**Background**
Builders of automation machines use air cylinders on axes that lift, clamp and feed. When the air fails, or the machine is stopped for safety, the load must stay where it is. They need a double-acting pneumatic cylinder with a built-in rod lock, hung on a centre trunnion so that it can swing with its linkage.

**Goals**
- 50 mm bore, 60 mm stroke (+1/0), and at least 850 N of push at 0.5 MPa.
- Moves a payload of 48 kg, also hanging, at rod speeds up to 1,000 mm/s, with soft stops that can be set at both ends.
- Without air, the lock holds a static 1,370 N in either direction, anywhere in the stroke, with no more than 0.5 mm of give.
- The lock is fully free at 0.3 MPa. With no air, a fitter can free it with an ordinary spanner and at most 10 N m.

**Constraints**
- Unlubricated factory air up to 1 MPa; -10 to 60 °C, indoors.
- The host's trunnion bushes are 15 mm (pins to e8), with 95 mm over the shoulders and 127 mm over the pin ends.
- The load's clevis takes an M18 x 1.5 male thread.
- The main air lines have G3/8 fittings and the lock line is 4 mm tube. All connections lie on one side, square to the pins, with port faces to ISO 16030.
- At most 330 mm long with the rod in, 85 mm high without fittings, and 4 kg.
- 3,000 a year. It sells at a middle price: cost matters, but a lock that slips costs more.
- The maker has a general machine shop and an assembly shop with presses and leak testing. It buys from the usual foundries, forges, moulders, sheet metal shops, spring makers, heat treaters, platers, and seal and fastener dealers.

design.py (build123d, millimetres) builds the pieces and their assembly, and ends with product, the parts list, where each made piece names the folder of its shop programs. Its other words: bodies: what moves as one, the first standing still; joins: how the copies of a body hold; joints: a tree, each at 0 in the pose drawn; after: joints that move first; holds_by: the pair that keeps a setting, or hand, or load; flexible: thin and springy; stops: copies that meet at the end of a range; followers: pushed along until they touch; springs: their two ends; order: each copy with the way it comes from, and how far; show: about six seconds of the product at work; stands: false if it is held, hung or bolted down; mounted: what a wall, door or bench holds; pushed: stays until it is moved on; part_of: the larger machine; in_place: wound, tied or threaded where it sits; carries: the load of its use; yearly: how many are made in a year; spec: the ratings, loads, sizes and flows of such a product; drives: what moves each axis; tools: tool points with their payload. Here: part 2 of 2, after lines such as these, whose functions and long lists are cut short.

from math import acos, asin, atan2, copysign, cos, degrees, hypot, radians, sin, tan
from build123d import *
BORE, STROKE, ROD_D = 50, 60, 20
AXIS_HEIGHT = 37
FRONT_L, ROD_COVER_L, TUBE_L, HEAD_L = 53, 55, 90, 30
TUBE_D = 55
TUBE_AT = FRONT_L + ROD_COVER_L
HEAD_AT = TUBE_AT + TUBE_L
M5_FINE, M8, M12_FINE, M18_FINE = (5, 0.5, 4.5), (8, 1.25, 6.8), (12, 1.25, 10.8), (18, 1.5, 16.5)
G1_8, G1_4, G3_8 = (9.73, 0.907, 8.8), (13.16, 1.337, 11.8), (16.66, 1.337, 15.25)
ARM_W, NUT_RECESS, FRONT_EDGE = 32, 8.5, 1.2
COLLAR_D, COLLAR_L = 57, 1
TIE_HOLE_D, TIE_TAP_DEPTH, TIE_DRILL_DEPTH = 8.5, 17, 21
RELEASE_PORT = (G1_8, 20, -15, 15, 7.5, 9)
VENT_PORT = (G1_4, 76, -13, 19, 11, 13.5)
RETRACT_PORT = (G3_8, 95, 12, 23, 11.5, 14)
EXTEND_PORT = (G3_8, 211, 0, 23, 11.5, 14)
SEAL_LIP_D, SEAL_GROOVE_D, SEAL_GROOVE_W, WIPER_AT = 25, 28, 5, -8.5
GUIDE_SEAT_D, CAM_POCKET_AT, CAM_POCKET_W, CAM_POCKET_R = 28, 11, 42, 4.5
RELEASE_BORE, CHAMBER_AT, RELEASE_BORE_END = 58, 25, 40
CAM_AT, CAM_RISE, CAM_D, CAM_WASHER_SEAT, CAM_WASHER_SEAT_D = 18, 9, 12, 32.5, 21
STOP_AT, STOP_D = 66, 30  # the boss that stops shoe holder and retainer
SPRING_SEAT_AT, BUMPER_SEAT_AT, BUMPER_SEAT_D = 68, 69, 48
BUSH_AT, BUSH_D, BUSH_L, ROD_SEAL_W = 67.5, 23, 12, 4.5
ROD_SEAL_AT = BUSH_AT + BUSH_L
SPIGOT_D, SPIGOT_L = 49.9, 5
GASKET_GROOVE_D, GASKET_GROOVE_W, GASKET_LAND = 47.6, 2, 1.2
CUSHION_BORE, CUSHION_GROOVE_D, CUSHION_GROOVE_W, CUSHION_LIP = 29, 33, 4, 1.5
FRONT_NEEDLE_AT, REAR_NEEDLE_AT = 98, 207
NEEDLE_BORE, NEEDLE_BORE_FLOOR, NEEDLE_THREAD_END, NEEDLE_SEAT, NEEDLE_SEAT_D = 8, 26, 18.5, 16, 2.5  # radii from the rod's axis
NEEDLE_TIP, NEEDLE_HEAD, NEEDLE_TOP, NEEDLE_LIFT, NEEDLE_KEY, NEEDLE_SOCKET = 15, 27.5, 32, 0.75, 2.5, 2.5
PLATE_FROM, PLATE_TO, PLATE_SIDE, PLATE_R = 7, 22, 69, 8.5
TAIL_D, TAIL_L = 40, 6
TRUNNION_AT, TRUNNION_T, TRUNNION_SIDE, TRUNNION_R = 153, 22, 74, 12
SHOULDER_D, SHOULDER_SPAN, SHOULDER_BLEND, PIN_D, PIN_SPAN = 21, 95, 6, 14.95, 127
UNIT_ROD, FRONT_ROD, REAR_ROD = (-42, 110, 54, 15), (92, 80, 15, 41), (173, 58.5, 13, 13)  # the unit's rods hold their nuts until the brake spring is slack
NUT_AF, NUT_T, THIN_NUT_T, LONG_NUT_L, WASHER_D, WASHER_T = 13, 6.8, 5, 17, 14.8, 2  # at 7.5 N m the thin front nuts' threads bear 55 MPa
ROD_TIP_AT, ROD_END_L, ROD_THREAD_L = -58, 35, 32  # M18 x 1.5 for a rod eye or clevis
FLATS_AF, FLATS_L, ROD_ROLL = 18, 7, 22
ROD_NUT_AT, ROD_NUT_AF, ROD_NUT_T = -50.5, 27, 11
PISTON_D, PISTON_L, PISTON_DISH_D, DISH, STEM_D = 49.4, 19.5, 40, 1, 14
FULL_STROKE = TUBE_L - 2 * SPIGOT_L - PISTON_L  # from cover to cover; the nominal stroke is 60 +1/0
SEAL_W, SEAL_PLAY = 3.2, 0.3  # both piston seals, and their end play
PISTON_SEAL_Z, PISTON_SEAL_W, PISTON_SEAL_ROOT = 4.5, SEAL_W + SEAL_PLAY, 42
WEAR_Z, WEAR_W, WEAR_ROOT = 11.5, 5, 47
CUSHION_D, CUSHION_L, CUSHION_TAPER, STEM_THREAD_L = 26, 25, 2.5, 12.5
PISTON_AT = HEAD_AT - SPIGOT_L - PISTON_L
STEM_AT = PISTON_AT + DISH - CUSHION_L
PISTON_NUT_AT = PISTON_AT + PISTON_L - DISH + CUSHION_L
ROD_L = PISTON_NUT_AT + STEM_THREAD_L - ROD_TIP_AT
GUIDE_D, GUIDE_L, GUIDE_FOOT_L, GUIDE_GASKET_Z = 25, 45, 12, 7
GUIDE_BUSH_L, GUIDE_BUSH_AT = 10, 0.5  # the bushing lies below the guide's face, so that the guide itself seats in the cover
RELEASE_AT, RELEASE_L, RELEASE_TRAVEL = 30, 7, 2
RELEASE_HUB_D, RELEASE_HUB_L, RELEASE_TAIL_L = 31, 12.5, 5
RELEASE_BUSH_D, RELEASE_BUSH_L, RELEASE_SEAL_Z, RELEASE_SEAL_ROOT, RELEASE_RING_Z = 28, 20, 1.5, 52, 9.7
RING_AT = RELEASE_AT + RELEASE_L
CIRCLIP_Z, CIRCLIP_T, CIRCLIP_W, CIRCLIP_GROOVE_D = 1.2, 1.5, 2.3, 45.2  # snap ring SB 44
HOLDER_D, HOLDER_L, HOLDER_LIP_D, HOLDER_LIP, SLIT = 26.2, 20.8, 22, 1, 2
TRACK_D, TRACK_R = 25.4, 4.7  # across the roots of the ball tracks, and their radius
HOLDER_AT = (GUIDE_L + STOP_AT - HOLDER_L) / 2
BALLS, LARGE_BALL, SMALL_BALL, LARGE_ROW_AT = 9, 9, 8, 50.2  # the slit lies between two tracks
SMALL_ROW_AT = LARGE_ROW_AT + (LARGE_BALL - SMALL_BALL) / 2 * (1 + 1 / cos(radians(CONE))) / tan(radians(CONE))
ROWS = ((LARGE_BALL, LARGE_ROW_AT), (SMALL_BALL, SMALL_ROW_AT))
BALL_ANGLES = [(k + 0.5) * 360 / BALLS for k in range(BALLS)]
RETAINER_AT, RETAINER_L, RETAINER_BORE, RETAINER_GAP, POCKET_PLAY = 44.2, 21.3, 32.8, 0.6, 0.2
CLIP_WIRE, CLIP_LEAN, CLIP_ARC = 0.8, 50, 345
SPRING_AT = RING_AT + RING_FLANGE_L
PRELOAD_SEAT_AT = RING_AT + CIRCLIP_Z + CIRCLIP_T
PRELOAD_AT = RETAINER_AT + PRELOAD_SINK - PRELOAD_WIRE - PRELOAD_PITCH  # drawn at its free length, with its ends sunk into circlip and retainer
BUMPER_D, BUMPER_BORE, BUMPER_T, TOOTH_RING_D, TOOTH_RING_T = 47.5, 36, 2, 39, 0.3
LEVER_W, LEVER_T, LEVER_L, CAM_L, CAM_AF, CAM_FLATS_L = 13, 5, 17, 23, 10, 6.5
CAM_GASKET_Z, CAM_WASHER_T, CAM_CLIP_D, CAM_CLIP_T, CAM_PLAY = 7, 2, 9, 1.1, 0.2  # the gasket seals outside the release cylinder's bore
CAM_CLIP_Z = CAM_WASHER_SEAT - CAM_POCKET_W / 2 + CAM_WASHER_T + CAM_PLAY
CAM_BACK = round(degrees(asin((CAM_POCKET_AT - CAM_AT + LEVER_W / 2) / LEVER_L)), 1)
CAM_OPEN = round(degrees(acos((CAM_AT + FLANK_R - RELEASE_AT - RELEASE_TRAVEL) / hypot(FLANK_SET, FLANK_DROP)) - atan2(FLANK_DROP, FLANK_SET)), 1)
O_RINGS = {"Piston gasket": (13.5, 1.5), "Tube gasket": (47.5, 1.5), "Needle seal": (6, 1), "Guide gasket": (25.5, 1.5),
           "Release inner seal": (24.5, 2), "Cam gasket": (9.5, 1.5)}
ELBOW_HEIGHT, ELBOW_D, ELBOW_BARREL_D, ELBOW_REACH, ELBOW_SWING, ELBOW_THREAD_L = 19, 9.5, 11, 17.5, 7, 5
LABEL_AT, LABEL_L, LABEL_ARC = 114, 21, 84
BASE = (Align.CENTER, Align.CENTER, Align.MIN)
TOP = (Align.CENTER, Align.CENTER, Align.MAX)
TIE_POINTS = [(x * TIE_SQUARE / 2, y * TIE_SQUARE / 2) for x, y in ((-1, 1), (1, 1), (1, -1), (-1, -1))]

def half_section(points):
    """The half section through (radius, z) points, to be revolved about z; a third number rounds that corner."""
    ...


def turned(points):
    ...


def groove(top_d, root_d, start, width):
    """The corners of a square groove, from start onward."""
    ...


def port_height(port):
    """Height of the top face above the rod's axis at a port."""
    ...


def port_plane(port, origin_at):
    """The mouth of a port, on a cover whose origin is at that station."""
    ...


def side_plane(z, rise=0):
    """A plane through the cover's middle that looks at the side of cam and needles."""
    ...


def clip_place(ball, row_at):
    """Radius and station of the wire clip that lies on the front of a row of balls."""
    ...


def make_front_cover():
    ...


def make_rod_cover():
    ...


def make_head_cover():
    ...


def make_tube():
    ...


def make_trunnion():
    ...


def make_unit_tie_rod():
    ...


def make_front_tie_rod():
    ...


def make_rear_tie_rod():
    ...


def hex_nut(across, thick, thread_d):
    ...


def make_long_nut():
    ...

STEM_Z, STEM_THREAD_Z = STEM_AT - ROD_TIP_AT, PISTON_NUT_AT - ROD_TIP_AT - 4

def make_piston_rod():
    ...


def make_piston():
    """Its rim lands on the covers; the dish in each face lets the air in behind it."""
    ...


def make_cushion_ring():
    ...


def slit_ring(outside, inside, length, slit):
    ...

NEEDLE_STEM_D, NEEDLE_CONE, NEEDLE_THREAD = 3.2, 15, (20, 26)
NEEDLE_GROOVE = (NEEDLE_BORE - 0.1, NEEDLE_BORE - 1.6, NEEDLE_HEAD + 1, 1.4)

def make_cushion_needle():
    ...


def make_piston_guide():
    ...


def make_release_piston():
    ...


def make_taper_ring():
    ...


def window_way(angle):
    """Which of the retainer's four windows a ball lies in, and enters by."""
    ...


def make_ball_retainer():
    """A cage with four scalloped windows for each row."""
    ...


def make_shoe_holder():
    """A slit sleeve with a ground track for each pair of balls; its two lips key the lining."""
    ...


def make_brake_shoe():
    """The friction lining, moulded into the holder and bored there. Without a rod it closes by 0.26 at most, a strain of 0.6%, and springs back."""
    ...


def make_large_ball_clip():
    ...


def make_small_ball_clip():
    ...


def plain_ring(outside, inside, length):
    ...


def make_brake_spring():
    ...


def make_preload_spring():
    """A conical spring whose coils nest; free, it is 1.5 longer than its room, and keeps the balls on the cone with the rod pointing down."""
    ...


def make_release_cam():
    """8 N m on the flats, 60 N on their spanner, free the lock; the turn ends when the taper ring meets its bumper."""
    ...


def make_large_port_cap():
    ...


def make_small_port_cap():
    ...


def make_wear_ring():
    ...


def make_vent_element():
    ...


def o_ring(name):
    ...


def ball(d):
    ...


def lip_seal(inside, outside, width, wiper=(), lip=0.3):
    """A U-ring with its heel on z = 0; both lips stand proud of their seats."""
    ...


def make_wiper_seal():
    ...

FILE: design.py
def piston_seal(bore_d, root_d):
    """A double-acting seal whose two crowns stand 0.3 proud of groove and bore."""
    root, bore = root_d / 2, bore_d / 2
    half = [(root - 0.3, 0.6), (root + 0.6, SEAL_W / 2), (bore - 0.6, SEAL_W / 2), (bore + 0.3, 0.6)]
    return turned([*half, *[(r, -z) for r, z in half[::-1]]])


def toothed_ring(rim_d, tip_d, teeth):
    """A push-on or push-in retaining ring, whose teeth bite at tip_d."""
    with BuildPart() as ring:
        with BuildSketch():
            Circle(max(rim_d, tip_d) / 2)
            Circle(min(rim_d, tip_d) / 2, mode=Mode.SUBTRACT)
            with PolarLocations(tip_d / 2, teeth):
                Circle(abs(rim_d - tip_d) / 4, mode=Mode.SUBTRACT)
        extrude(amount=TOOTH_RING_T)
    return ring.part


def make_ring_circlip():
    return slit_ring(CIRCLIP_GROOVE_D, CIRCLIP_GROOVE_D - 2 * CIRCLIP_W, CIRCLIP_T, 5)


def make_cam_circlip():
    return slit_ring(18.5, CAM_CLIP_D, CAM_CLIP_T, 7.6)


def make_label():
    with BuildPart() as label:
        revolve(half_section(groove(TUBE_D, TUBE_D + 0.2, 0, LABEL_L)), Axis.Z, LABEL_ARC)
    return label.part


def make_elbow_stud():
    with BuildPart() as stud:
        Cylinder(G1_8[0] / 2, ELBOW_THREAD_L, align=TOP)
        Cylinder(4.5, 0.8, align=BASE)
        with BuildSketch(Plane.XY.offset(0.8)):
            RegularPolygon(5, 6, major_radius=False, rotation=35)
            Circle(5.3, mode=Mode.INTERSECT)
        extrude(amount=3.2)
        Cylinder(3.27, 11, align=BASE)
        Hole(1.5)
    return stud.part


def make_elbow_body():
    with BuildPart() as body:
        with Locations((0, 0, 4)):
            Cylinder(ELBOW_D / 2, ELBOW_HEIGHT + ELBOW_D / 2 - 4.5, align=BASE)
        fillet(body.faces().sort_by(Axis.Z)[-1].edges(), 3)
        with BuildSketch(Plane.YZ), Locations((0, ELBOW_HEIGHT)):
            Circle(ELBOW_D / 2 - 0.1)
        extrude(amount=6)
        with BuildSketch(Plane.YZ.offset(5.5)), Locations((0, ELBOW_HEIGHT)):
            Circle(ELBOW_BARREL_D / 2)
        extrude(amount=ELBOW_REACH - 5.5)
        chamfer(body.edges().filter_by(GeomType.CIRCLE).group_by(SortBy.RADIUS)[-1], 0.5)
        Cylinder(1.5, ELBOW_HEIGHT, align=BASE, mode=Mode.SUBTRACT)
        Cylinder(3.25, 11, align=BASE, mode=Mode.SUBTRACT)
        with BuildSketch(Plane.YZ.offset(ELBOW_REACH)), Locations((0, ELBOW_HEIGHT)):
            Circle(3.48)
        extrude(amount=-5, mode=Mode.SUBTRACT)
        with BuildSketch(Plane.YZ.offset(-2)), Locations((0, ELBOW_HEIGHT)):
            Circle(2)
        extrude(amount=2 * ELBOW_REACH, mode=Mode.SUBTRACT)
    return body.part


def make_elbow_collar():
    return turned([(2, -4), (3.5, -4), (3.5, 0.8), (5, 0.8), (5, 2.4), (4.4, 3), (2.6, 3), (2, 2.4)])  # for 4 mm tube


def on_axis(station, turn=0, back=False):
    """The place of a piece on the rod's axis; back turns it to face the rod tip."""
    return Plane((station, 0, AXIS_HEIGHT), x_dir=(0, 1, 0), z_dir=(-1 if back else 1, 0, 0)).location * Rot(0, 0, turn)


def on_ties(station, turns=(0, 0, 0, 0)):
    return [on_axis(station) * Pos(x, y) * Rot(0, 0, turn) for (x, y), turn in zip(TIE_POINTS, turns)]


def on_side(station, out, rise=0):
    return on_axis(0) * side_plane(station, rise).offset(out).location


def on_port(port, turn):
    return on_axis(0) * port_plane(port, 0).location * Rot(0, 0, turn)


NEEDLES = (FRONT_NEEDLE_AT, REAR_NEEDLE_AT)

if __name__ == "__main__":
    nut, thin_nut, long_nut = hex_nut(NUT_AF, NUT_T, M8[0]), hex_nut(NUT_AF, THIN_NUT_T, M8[0]), make_long_nut()
    washer = slit_ring(WASHER_D, 8.2, WASHER_T, 0.8)
    unit_rod, front_rod, rear_rod = make_unit_tie_rod(), make_front_tie_rod(), make_rear_tie_rod()
    cushion_ring, cushion_seal, tube_gasket = make_cushion_ring(), lip_seal(CUSHION_D, CUSHION_GROOVE_D, CUSHION_GROOVE_W - 0.3), o_ring("Tube gasket")
    needle, needle_seal, needle_ring = make_cushion_needle(), o_ring("Needle seal"), toothed_ring(4.6, NEEDLE_BORE + 0.04, 6)
    large_ball, small_ball, large_cap = ball(LARGE_BALL), ball(SMALL_BALL), make_large_port_cap()
    rod_bushing, guide_bushing = (plain_ring(BUSH_D + 0.04, ROD_D + 0.04, length) for length in (BUSH_L, GUIDE_BUSH_L))
    elbow = on_port(RELEASE_PORT, ELBOW_SWING)
    assembly = Compound(children=[
        on_axis(FRONT_L) * make_rod_cover(),  # Rod cover-1
        on_axis(0) * make_front_cover(),  # Front cover-1
        on_axis(HEAD_AT) * make_head_cover(),  # Head cover-1
        on_axis(TUBE_AT) * make_tube(),  # Tube-1
        on_axis(TRUNNION_AT) * make_trunnion(),  # Trunnion-1
        on_axis(LABEL_AT, 90 - LABEL_ARC / 2) * make_label(),  # Label-1
        *[place * unit_rod for place in on_ties(UNIT_ROD[0])],  # Unit tie rod
        *[place * front_rod for place in on_ties(FRONT_ROD[0])],  # Front tie rod
        *[place * rear_rod for place in on_ties(REAR_ROD[0])],  # Rear tie rod
        *[place * long_nut for place in on_ties(TRUNNION_AT + TRUNNION_T / 2, (30, 5, 35, 0))],  # Long nut
        *[place * thin_nut for place in on_ties(NUT_RECESS - WASHER_T - THIN_NUT_T, (50, 50, 0, 0))],  # Thin nut
        *[place * nut for place in on_ties(TRUNNION_AT - TRUNNION_T / 2 - NUT_T, (45, 10, 0, 0))],  # Nut
        *[place * nut for place in on_ties(HEAD_AT + PLATE_TO + WASHER_T, (20, 35, 0, 0))],  # Nut
        *[place * washer for place in on_ties(NUT_RECESS - WASHER_T, (-45, -135, 135, 45))],  # Spring washer
        *[place * washer for place in on_ties(HEAD_AT + PLATE_TO, (-45, -135, 135, 45))],  # Spring washer
        on_axis(ROD_TIP_AT, -ROD_ROLL) * make_piston_rod(),  # Piston rod-1
        on_axis(ROD_NUT_AT, 35) * hex_nut(ROD_NUT_AF, ROD_NUT_T, M18_FINE[0]),  # Rod nut-1
        on_axis(PISTON_AT) * make_piston(),  # Piston-1
        on_axis(STEM_AT) * cushion_ring,  # Cushion ring-1
        on_axis(PISTON_NUT_AT, back=True) * cushion_ring,  # Cushion ring-2
        on_axis(PISTON_NUT_AT) * hex_nut(18, 10.8, M12_FINE[0]),  # Piston nut-1
        on_axis(PISTON_AT + PISTON_L / 2) * o_ring("Piston gasket"),  # Piston gasket-1
        on_axis(PISTON_AT + PISTON_SEAL_Z + PISTON_SEAL_W / 2) * piston_seal(BORE, PISTON_SEAL_ROOT),  # Piston seal-1
        on_axis(PISTON_AT + WEAR_Z + 0.1, 90) * make_wear_ring(),  # Wear ring-1
        on_axis(BUSH_AT) * rod_bushing,  # Rod bushing-1
        on_axis(ROD_SEAL_AT) * lip_seal(ROD_D, SEAL_GROOVE_D, ROD_SEAL_W),  # Rod seal-1
        on_axis(WIPER_AT) * make_wiper_seal(),  # Wiper seal-1
        on_axis(TUBE_AT + SPIGOT_L - CUSHION_LIP - CUSHION_GROOVE_W) * cushion_seal,  # Cushion seal-1
        on_axis(HEAD_AT - SPIGOT_L + CUSHION_LIP + CUSHION_GROOVE_W, back=True) * cushion_seal,  # Cushion seal-2
        on_axis(TUBE_AT + GASKET_LAND + GASKET_GROOVE_W / 2) * tube_gasket,  # Tube gasket-1
        on_axis(HEAD_AT - GASKET_LAND - GASKET_GROOVE_W / 2) * tube_gasket,  # Tube gasket-2
        *[on_side(at, NEEDLE_TIP) * needle for at in NEEDLES],  # Cushion needle
        *[on_side(at, NEEDLE_GROOVE[2] + NEEDLE_GROOVE[3] / 2) * needle_seal for at in NEEDLES],  # Needle seal
        *[on_side(at, NEEDLE_TOP + NEEDLE_LIFT) * needle_ring for at in NEEDLES],  # Needle retaining ring
        on_axis(0) * make_piston_guide(),  # Piston guide-1
        on_axis(GUIDE_BUSH_AT) * guide_bushing,  # Guide bushing-1
        on_axis(GUIDE_GASKET_Z + GASKET_GROOVE_W / 2) * o_ring("Guide gasket"),  # Guide gasket-1
        on_axis(RELEASE_AT) * make_release_piston(),  # Release piston-1
        on_axis(RELEASE_AT - RELEASE_HUB_L) * plain_ring(RELEASE_BUSH_D + 0.04, GUIDE_D + 0.02, RELEASE_BUSH_L),  # Release bushing-1
        on_axis(RELEASE_AT + RELEASE_SEAL_Z + PISTON_SEAL_W, back=True) * lip_seal(RELEASE_SEAL_ROOT, RELEASE_BORE, SEAL_W, lip=0.2),  # Release seal-1
        on_axis(RELEASE_AT + RELEASE_RING_Z) * o_ring("Release inner seal"),  # Release inner seal-1
        on_axis(RING_AT) * make_taper_ring(),  # Taper ring-1
        on_axis(RING_AT + CIRCLIP_Z) * make_ring_circlip(),  # Ring circlip-1
        on_axis(PRELOAD_AT) * make_preload_spring(),  # Preload spring-1
        on_axis(SPRING_AT) * make_brake_spring(),  # Brake spring-1
        on_axis(RETAINER_AT) * make_ball_retainer(),  # Ball retainer-1
        *[on_axis(LARGE_ROW_AT, angle) * Pos((TRACK_D + LARGE_BALL) / 2, 0) * large_ball for angle in BALL_ANGLES],  # Large ball
        *[on_axis(SMALL_ROW_AT, angle) * Pos((TRACK_D + SMALL_BALL) / 2, 0) * small_ball for angle in BALL_ANGLES],  # Small ball
        on_axis(clip_place(*ROWS[0])[1], (360 - CLIP_ARC) / 2) * make_large_ball_clip(),  # Large ball clip-1
        on_axis(clip_place(*ROWS[1])[1], (360 - CLIP_ARC) / 2) * make_small_ball_clip(),  # Small ball clip-1
        on_axis(HOLDER_AT) * make_shoe_holder(),  # Shoe holder-1
        on_axis(HOLDER_AT + HOLDER_LIP) * make_brake_shoe(),  # Brake shoe-1
        on_axis(BUMPER_SEAT_AT - BUMPER_T) * plain_ring(BUMPER_D, BUMPER_BORE, BUMPER_T),  # Bumper-1
        on_axis(BUMPER_SEAT_AT - BUMPER_T - TOOTH_RING_T) * toothed_ring(TOOTH_RING_D, STOP_D - 0.04, 12),  # Toothed ring-1
        on_side(CAM_AT, CAM_POCKET_W / 2, CAM_RISE) * make_release_cam(),  # Release cam-1
        on_side(CAM_AT, CAM_POCKET_W / 2 + CAM_GASKET_Z + GASKET_GROOVE_W / 2, CAM_RISE) * o_ring("Cam gasket"),  # Cam gasket-1
        on_side(CAM_AT, CAM_WASHER_SEAT, CAM_RISE) * plain_ring(20, 13, CAM_WASHER_T),  # Cam washer-1
        on_side(CAM_AT, CAM_POCKET_W / 2 + CAM_CLIP_Z, CAM_RISE) * make_cam_circlip(),  # Cam circlip-1
        on_port(VENT_PORT, 0) * Pos(0, 0, -VENT_PORT[5]) * make_vent_element(),  # Vent element-1
        on_port(RETRACT_PORT, 42) * large_cap,  # Large port cap-1
        on_port(EXTEND_PORT, 161) * large_cap,  # Large port cap-2
        on_port(VENT_PORT, 20) * make_small_port_cap(),  # Small port cap-1
        elbow * make_elbow_stud(),  # Elbow stud-1
        elbow * plain_ring(11.2, 9, 0.95),  # Elbow seal-1
        elbow * make_elbow_body(),  # Elbow body-1
        elbow * Pos(ELBOW_REACH, 0, ELBOW_HEIGHT) * Rot(0, 90, 0) * make_elbow_collar(),  # Elbow collar-1
    ])


def copies(name, count):
    return [f"{name}-{k + 1}" for k in range(count)]


def made(name, material, finish, **more):
    return {name: {"folder": name.lower().replace(" ", "_"), "material": material, "finish": finish, **more}}


def thread(sizes, male, start, end):
    return {"male": male, "d": sizes[0], "pitch": sizes[1], "from": list(start), "to": list(end)}


def port_thread(port, origin_at):
    plane = port_plane(port, origin_at)
    return thread(port[0], False, plane.origin, plane.offset(-port[4]).origin)


def needle_thread(z):
    return thread(M5_FINE, False, (-NEEDLE_BORE_FLOOR, 0, z), (-NEEDLE_THREAD_END, 0, z))


def tie_threads(sizes):
    _, length, front, rear = sizes
    return [thread(M8, True, (0, 0, 0), (0, 0, front)), thread(M8, True, (0, 0, length), (0, 0, length - rear))]


def seal(name, material="rubber NBR", finish="black rubber"):
    return {"bought": name, "material": material, "finish": finish}


def point(station, across=0, up=0):
    return [station, across, AXIS_HEIGHT + up]


def port_floor(port):
    return point(port[1], port[2], port_height(port) - port[5] + 2)


def out_of(port):
    return list(on_port(port, 0).z_axis.direction)


def put(names, way, travel):
    return {"put": [names] if isinstance(names, str) else names, "from": way, "travel": travel}


FRONT, REAR, ABOVE, NEAR = [-1, 0, 0], [1, 0, 0], [0, 0, 1], [0, -1, 0]
PAINT, ELBOW = "#9b9898 paint", "push-in elbow fitting G1/8 for 4 mm tube"
NUTS, WASHERS = copies("Nut", 8), copies("Spring washer", 8)
RETAINER_TRAVEL = STOP_AT - RETAINER_AT - RETAINER_L
NEEDLE_TURN = 360 * NEEDLE_LIFT / M5_FINE[1]

product = {
    "name": "Pneumatic lock cylinder with centre trunnion, bore 50, stroke 60",
    "yearly": 3000,
    "pieces": {
        **made("Rod cover", "aluminium A356", PAINT, threads=[
            *[thread(M8, False, (x, y, z), (x, y, z + way * TIE_TAP_DEPTH)) for x, y in TIE_POINTS for z, way in ((0, 1), (ROD_COVER_L - COLLAR_L, -1))],
            port_thread(RETRACT_PORT, FRONT_L), port_thread(VENT_PORT, FRONT_L), needle_thread(FRONT_NEEDLE_AT - FRONT_L)]),
        **made("Front cover", "aluminium A356", PAINT, threads=[port_thread(RELEASE_PORT, 0)]),
        **made("Head cover", "aluminium A356", PAINT, threads=[port_thread(EXTEND_PORT, HEAD_AT), needle_thread(REAR_NEEDLE_AT - HEAD_AT)]),
        **made("Tube", "aluminium 6063-T6", "aluminium"),
        **made("Trunnion", "ductile iron", PAINT),
        **made("Unit tie rod", "steel C45", "zinc steel", threads=tie_threads(UNIT_ROD)),
        **made("Front tie rod", "steel C45", "zinc steel", threads=tie_threads(FRONT_ROD)),
        **made("Rear tie rod", "steel C45", "zinc steel", threads=tie_threads(REAR_ROD)),
        **made("Long nut", "free-cutting steel 11SMnPb30", "nickel", threads=[thread(M8, False, (0, 0, 0), (0, 0, LONG_NUT_L))]),
        **made("Piston rod", "steel C45", "chrome", threads=[
            thread(M18_FINE, True, (0, 0, 0), (0, 0, ROD_THREAD_L)), thread(M12_FINE, True, (0, 0, ROD_L), (0, 0, STEM_THREAD_Z + 2))]),
        **made("Piston", "aluminium 6061-T6", "aluminium"),
        **made("Cushion ring", "free-cutting steel 11SMnPb30", "zinc steel"),
        **made("Cushion needle", "free-cutting steel 11SMnPb30", "nickel", threads=[thread(M5_FINE, True, (0, 0, NEEDLE_THREAD[0] - NEEDLE_TIP), (0, 0, NEEDLE_THREAD[1] - NEEDLE_TIP))]),
        **made("Piston guide", "free-cutting steel 11SMnPb30", "zinc steel"),
        **made("Release piston", "aluminium 6061-T6", "aluminium"),
        **made("Taper ring", "bearing steel 100Cr6", "steel"),
        **made("Ball retainer", "acetal (POM)", "white plastic"),
        **made("Shoe holder", "bearing steel 100Cr6", "steel"),
        **made("Brake shoe", "bakelite", "dark brown plastic"),  # phenolic friction compound with brass and aramid fibre: 0.4 dry, 0.25 on an oil film
        **made("Large ball clip", "stainless spring steel 301", "stainless steel", flexible=True),
        **made("Small ball clip", "stainless spring steel 301", "stainless steel", flexible=True),
        **made("Brake spring", "spring steel", "zinc steel"),  # EN 10270-1 DH wire, preset, with its fitted load checked to 5%
        **made("Preload spring", "spring steel", "zinc steel", flexible=True),
        **made("Release cam", "alloy steel 42CrMo4", "zinc steel"),
        "Large port cap": {"bought": "flanged shipping plug with pull tab for G3/8", "finish": "black plastic", "material": "LDPE", "grams": 0.9},
        "Small port cap": {"bought": "flanged shipping plug with pull tab for G1/4", "finish": "black plastic", "material": "LDPE", "grams": 0.6},
        "Vent element": {"bought": "porous sintered bronze filter disc 8x3, 40 micron", "finish": "bronze", "material": "sintered bronze", "grams": 0.8},
        "Wear ring": {"bought": "slit piston guide ring 50x47x4.8", "finish": "white plastic", "material": "acetal (POM)", "grams": 1.4, "flexible": True},
        "Large ball": {"bought": f"BALL {LARGE_BALL}"},
        "Small ball": {"bought": f"BALL {SMALL_BALL}"},
        "Nut": {"bought": "ISO4032 M8"},
        "Piston nut": {"bought": "ISO4032 M12x1.25"},
        "Thin nut": {"bought": "thin nut JIS B1181 type 3 M8", "finish": "zinc steel", "material": "steel", "grams": 4, "threads": [thread(M8, False, (0, 0, 0), (0, 0, THIN_NUT_T))]},
        "Rod nut": {"bought": "thin nut JIS B1181 type 3 M18x1.5", "finish": "nickel", "material": "steel", "grams": 33, "threads": [thread(M18_FINE, False, (0, 0, 0), (0, 0, ROD_NUT_T))]},
        "Spring washer": {"bought": "spring washer DIN 127 B8", "finish": "zinc steel", "material": "spring steel", "grams": 1.8},
        "Cam washer": {"bought": "small washer ISO 7092 M12 13x20x2", "finish": "zinc steel", "material": "steel", "grams": 2.8},
        "Cam circlip": {"bought": "DIN6799 9"},
        "Ring circlip": {"bought": "internal snap ring SB 44, 2.3x1.5", "finish": "blackened steel", "material": "spring steel", "grams": 3.5, "flexible": True},
        "Toothed ring": {"bought": "push-on toothed retaining ring for a 30 shaft", "finish": "stainless steel", "material": "stainless spring steel 301", "grams": 0.9},
        "Needle retaining ring": {"bought": "push-in toothed retaining ring for an 8 bore", "finish": "blackened steel", "material": "spring steel", "grams": 0.06},
        # Both rod bushings run dry, so no grease lies beside the brake shoe
        "Rod bushing": {"bought": "PTFE-lined wrapped bushing ISO 3547 20x23x12", "finish": "bronze", "material": "steel", "grams": 9},
        "Guide bushing": {"bought": "PTFE-lined wrapped bushing ISO 3547 20x23x10", "finish": "bronze", "material": "steel", "grams": 7.5},
        "Release bushing": {"bought": "PTFE-lined wrapped bushing ISO 3547 25x28x20", "finish": "bronze", "material": "steel", "grams": 19},
        "Wiper seal": seal("pneumatic rod seal with wiper lip 20x28 NBR"),
        "Rod seal": seal("pneumatic U-ring rod seal 20x28x4.5 NBR"),
        "Piston seal": seal("pneumatic piston seal 50x42x3.2 NBR"),
        "Release seal": seal("low-friction pneumatic U-ring piston seal 58x52x3.2 NBR"),
        "Cushion seal": seal("pneumatic cushion lip seal 26x33x3.7 urethane", "TPU", "#c9a55a rubber"),
        "Bumper": seal("urethane damper washer 36x47.5x2", "TPU", "#c9a55a rubber"),
        **{name: {"bought": f"ORING {bore}x{cord}"} for name, (bore, cord) in O_RINGS.items()},
        "Elbow stud": {"bought": ELBOW, "finish": "brass", "material": "brass", "grams": 5, "threads": [thread(G1_8, True, (0, 0, 0), (0, 0, -ELBOW_THREAD_L))]},
        "Elbow seal": {"bought": ELBOW, "finish": "#4fb3a5 rubber", "material": "rubber NBR", "grams": 0.1},
        "Elbow body": {"bought": ELBOW, "finish": "#5d5b60 plastic", "material": "PBT", "grams": 3},
        "Elbow collar": {"bought": ELBOW, "finish": "#0c9a5a plastic", "material": "acetal (POM)", "grams": 0.2},
        "Label": {"bought": "self-adhesive silver polyester label 40x21", "finish": "#c8ccd0 plastic", "material": "PET", "grams": 0.1, "flexible": True},
    },
    "bodies": {
        "barrel": ["Rod cover-1"],
        # The rod nut is shipped loose on its thread; the user jams it against a rod eye or clevis
        "rod": ["Piston rod-1", "Rod nut-1", "Piston-1", *copies("Cushion ring", 2), "Piston nut-1", "Piston gasket-1", "Piston seal-1", "Wear ring-1"],
        "release piston": ["Release piston-1", "Release bushing-1", "Release seal-1", "Release inner seal-1"],
        "taper ring": ["Taper ring-1", "Ring circlip-1"],
        "ball set": ["Ball retainer-1", *copies("Large ball", BALLS), *copies("Small ball", BALLS), "Large ball clip-1", "Small ball clip-1"],
        "cam": ["Release cam-1", "Cam gasket-1", "Cam circlip-1"],
        "front needle": ["Cushion needle-1", "Needle seal-1"],
        "rear needle": ["Cushion needle-2", "Needle seal-2"],
    },
    # The whole cylinder also swings on its trunnion, as far as the host allows, and the unlocked rod is free to turn; neither is listed
    "joints": [
        {"name": "stroke", "type": "slide", "on": "barrel", "moves": "rod", "at": point(0), "axis": FRONT, "range": [0, FULL_STROKE], "after": {"release": RELEASE_TRAVEL}},
        {"name": "release", "type": "slide", "on": "barrel", "moves": "release piston", "at": point(RELEASE_AT), "axis": REAR, "range": [CHAMBER_AT - RELEASE_AT, RELEASE_TRAVEL]},
        {"name": "wedge", "type": "slide", "on": "barrel", "moves": "taper ring", "at": point(RING_AT), "axis": REAR, "range": [0, RELEASE_TRAVEL]},  # below 0 it bends the shoe holder
        {"name": "balls", "type": "slide", "on": "barrel", "moves": "ball set", "at": point(RETAINER_AT), "axis": REAR, "range": [(CHAMBER_AT - RELEASE_AT) / 2, RETAINER_TRAVEL]},
        {"name": "manual release", "type": "hinge", "on": "barrel", "moves": "cam", "at": point(CAM_AT, -CAM_POCKET_W / 2, CAM_RISE), "axis": NEAR, "range": [CAM_BACK, CAM_OPEN], "holds_by": "hand"},
        *[{"name": f"{end} cushion", "type": "screw", "on": "barrel", "moves": f"{end} needle", "at": point(at, -NEEDLE_BORE_FLOOR), "axis": NEAR, "pitch": M5_FINE[1],
           "range": [-NEEDLE_TURN, NEEDLE_TURN], "holds_by": [f"Needle seal-{k + 1}", cover]}
          for k, (end, at, cover) in enumerate(zip(("front", "rear"), NEEDLES, ("Rod cover-1", "Head cover-1")))],
    ],
    "stops": [
        {"joint": "stroke", "at": 0, "between": ["Piston-1", "Head cover-1"]},
        {"joint": "stroke", "at": FULL_STROKE, "between": ["Piston-1", "Rod cover-1"]},
        {"joint": "wedge", "at": RELEASE_TRAVEL, "between": ["Taper ring-1", "Bumper-1"]},  # ends the release piston's travel and the cam's turn too
        {"joint": "manual release", "at": CAM_BACK, "between": ["Release cam-1", "Front cover-1"]},
        {"joint": "balls", "at": RETAINER_TRAVEL, "between": ["Ball retainer-1", "Rod cover-1"]},
    ],
    "followers": [
        {"joint": "release", "between": ["Release piston-1", "Release cam-1"], "pushed": True},  # air or the cam pushes it; the brake spring returns both
        {"joint": "wedge", "between": ["Taper ring-1", "Release piston-1"], "toward": -1},
        {"joint": "balls", "between": ["Large ball-1", "Taper ring-1"], "toward": 1},
    ],
    "springs": [
        {"copy": "Brake spring-1", "from": ["taper ring", point(SPRING_AT)], "to": ["barrel", point(SPRING_SEAT_AT)]},
        {"copy": "Preload spring-1", "from": ["taper ring", point(PRELOAD_SEAT_AT)], "to": ["ball set", point(RETAINER_AT)]},
    ],
    # Air is the only supply, 0.1 to 1 MPa from the host's valves; there are no cables, boards or sensors.
    # Head cover port: extends. Rod cover port: retracts. Elbow: releases the lock. Small port: vents the spring chamber through its filter.
    # All three caps are for shipping, and are pulled out before use.
    # Rated is at 0.5 MPa, peak at 1 MPa; retracting, the rod gives 825 and 1649 N
    "drives": [
        {"joint": "stroke", "by": ["Tube-1", "Piston-1"], "rated": 982, "peak": 1963, "speed": 1000, "brake": True},
        {"joint": "release", "by": ["Front cover-1", "Release piston-1"], "rated": 1076, "peak": 2151, "speed": 100},
    ],
    "tools": [{"on": "Piston rod-1", "at": point(ROD_TIP_AT), "payload_kg": 48}],
    "order": [
        put("Rod cover-1", ABOVE, 80),
        put("Rod bushing-1", REAR, 50),
        put("Vent element-1", out_of(VENT_PORT), 25),
        put("Rod seal-1", REAR, 35),
        put("Cushion seal-1", REAR, 15),
        put("Tube gasket-1", REAR, 15),
        {"group": "front needle", "steps": [put("Cushion needle-1", NEAR, 30), put("Needle seal-1", NEAR, 10)]},
        put("@front needle", NEAR, 30),
        put("Needle retaining ring-1", NEAR, 10),
        put("Bumper-1", FRONT, 30),
        put("Toothed ring-1", FRONT, 30),
        put("Brake spring-1", FRONT, 40),
        {"group": "wedge", "steps": [
            put("Shoe holder-1", FRONT, 30),
            put("Brake shoe-1", FRONT, 30),  # moulded in place
            put("Ball retainer-1", REAR, 30),
            *[put([f"Large ball-{k + 1}", f"Small ball-{k + 1}"], [0, round(cos(radians(way))), round(sin(radians(way)))], 20) for k, way in enumerate(map(window_way, BALL_ANGLES))],
            {"put": ["Large ball clip-1", "Small ball clip-1"], "in_place": "opened"},
            put("Taper ring-1", REAR, 40),  # cone, balls and the holder's outside are greased; the lining is not
            put("Preload spring-1", FRONT, 20),
            put("Ring circlip-1", FRONT, 15)]},
        put("@wedge", FRONT, 45),  # on a mandrel of the rod's size, which centres it and stays in the shoe until the rod pushes it out
        put(copies("Unit tie rod", 4), FRONT, 30),

        {"group": "front", "steps": [
            put("Front cover-1", FRONT, 60),
            {"group": "cam", "steps": [put("Release cam-1", NEAR, 30), put("Cam gasket-1", NEAR, 25)]},
            {"put": ["@cam"], "path": [[0, CAM_L + 2, 0], [50, 0, 0]]},
            put("Cam washer-1", NEAR, 20),
            put("Cam circlip-1", FRONT, 20),
            {"group": "guide", "steps": [put("Piston guide-1", REAR, 60), put("Guide bushing-1", FRONT, 20), put("Guide gasket-1", FRONT, 20)]},
            put("@guide", REAR, 65),
            {"group": "release", "steps": [put("Release piston-1", REAR, 40), put("Release bushing-1", FRONT, 20), put("Release seal-1", REAR, 15), put("Release inner seal-1", REAR, 15)]},
            put("@release", REAR, 40),
            put("Wiper seal-1", FRONT, 15)]},
        put("@front", FRONT, 110),  # in a press, which holds the brake spring down until the nuts are tight
        put(WASHERS[:4], FRONT, 55),
        put(copies("Thin nut", 4), FRONT, 55),
        {"group": "rod", "steps": [
            put("Piston rod-1", REAR, 60),
            put("Cushion ring-1", REAR, 80),
            {"group": "piston", "steps": [put("Piston-1", REAR, 30), put("Piston gasket-1", REAR, 20), put("Piston seal-1", FRONT, 15), put("Wear ring-1", REAR, 15)]},
            put("@piston", REAR, 60),
            put("Cushion ring-2", REAR, 40),
            put("Piston nut-1", REAR, 20)]},
        put("@rod", REAR, 180),  # with air on the release port, and a sleeve over thread and flats
        put("Tube-1", REAR, 125),
        put("Label-1", ABOVE, 20),
        put(copies("Front tie rod", 4), REAR, 30),
        put(NUTS[:4], REAR, 40),
        put("Trunnion-1", REAR, 90),
        put(copies("Long nut", 4), REAR, 20),
        put(copies("Rear tie rod", 4), REAR, 20),
        {"group": "head", "steps": [
            put("Head cover-1", REAR, 50),
            put("Cushion seal-2", FRONT, 15),
            put("Tube gasket-2", FRONT, 15),
            {"group": "rear needle", "steps": [put("Cushion needle-2", NEAR, 30), put("Needle seal-2", NEAR, 10)]},
            put("@rear needle", NEAR, 30),
            put("Needle retaining ring-2", NEAR, 10)]},
        put("@head", REAR, 50),
        put(WASHERS[4:], REAR, 20),
        put(NUTS[4:], REAR, 20),
        put("Rod nut-1", FRONT, 25),
        put(["Elbow stud-1", "Elbow seal-1", "Elbow body-1", "Elbow collar-1"], out_of(RELEASE_PORT), 15),
        put(["Large port cap-1", "Small port cap-1"], out_of(RETRACT_PORT), 15),
        put("Large port cap-2", ABOVE, 15),
    ],
    "joins": [
        ["Rod bushing-1", "Rod cover-1", "press"],
        ["Piston guide-1", "Front cover-1", "press"],
        ["Guide bushing-1", "Piston guide-1", "press"],
        ["Release bushing-1", "Release piston-1", "press"],
        ["Vent element-1", "Rod cover-1", "press"],
        # The rings hold by sprung teeth, the caps by ribs in the threads
        ["Toothed ring-1", "Rod cover-1", "press"],
        ["Needle retaining ring-1", "Rod cover-1", "press"],
        ["Needle retaining ring-2", "Head cover-1", "press"],
        ["Large port cap-1", "Rod cover-1", "press"],
        ["Large port cap-2", "Head cover-1", "press"],
        ["Small port cap-1", "Rod cover-1", "press"],
        ["Brake shoe-1", "Shoe holder-1", "overmould"],
        ["Piston nut-1", "Piston rod-1", "glue"],  # thread locker
        *[[name, "Rod cover-1", "glue"] for name in copies("Unit tie rod", 4)],  # thread locker, so that the nuts turn and not the rods
        ["Label-1", "Tube-1", "glue"],
        ["Elbow collar-1", "Elbow body-1", "press"],  # clipped into the fitting as sold
    ],
    "show": [
        {"move": {"release": RELEASE_TRAVEL}, "seconds": 0.4},
        {"move": {"stroke": STROKE / 2}, "seconds": 1},
        {"move": {"release": 0}, "seconds": 0.4},
        {"move": {"release": RELEASE_TRAVEL}, "seconds": 0.4},
        {"move": {"stroke": FULL_STROKE}, "seconds": 1.2},
        {"move": {"stroke": 0}, "seconds": 2},
        {"move": {"release": 0}, "seconds": 0.4},
        {"move": {"manual release": CAM_OPEN - 1}, "seconds": 0.5},
        {"move": {"manual release": 0, "release": 0}, "seconds": 0.4},
    ],
    "carries": [{"on": ["Piston rod-1"], "newtons": 1370, "way": way} for way in (FRONT, REAR)],
    "stands": False,
    "mounted": ["Trunnion-1"],
    "part_of": "automation machine",
    "spec": {
        "grams": 3430,
        "size": [HEAD_AT + HEAD_L + TAIL_L - ROD_TIP_AT, PIN_SPAN, None],
        "mates": [["Piston rod-1", "M18x1.5"], ["Head cover-1", "G3/8"], ["Rod cover-1", "G3/8"], ["Rod cover-1", "G1/4"], ["Front cover-1", "G1/8"]],
        "loads": [{"in": "Tube-1", "bar": 10}, {"in": "Front cover-1", "bar": 10}, {"joint": "stroke", "newtons": 1963}],
        "work": [{"drive": "manual release", "by": "hand", "out": "wedge", "travel": RELEASE_TRAVEL}],
        "flows": [
            {"of": "air", "bar": 10, "in": port_floor(EXTEND_PORT), "out": point(PISTON_AT, 0, 20), "open": {"release": RELEASE_TRAVEL, "stroke": STROKE}, "bore": 6},
            {"of": "air", "bar": 10, "in": port_floor(RETRACT_PORT), "out": point(STEM_AT, 0, 20), "bore": 1.5},  # a ring gap round the rod, wider in area than the port
            {"of": "air", "bar": 10, "in": port_floor(RELEASE_PORT), "out": point(CAM_AT, 16, -10), "bore": 2.5},
            {"of": "air", "bar": 0, "in": port_floor(VENT_PORT), "out": point(STOP_AT + 0.3, 0, 17)},
        ],
    },
}
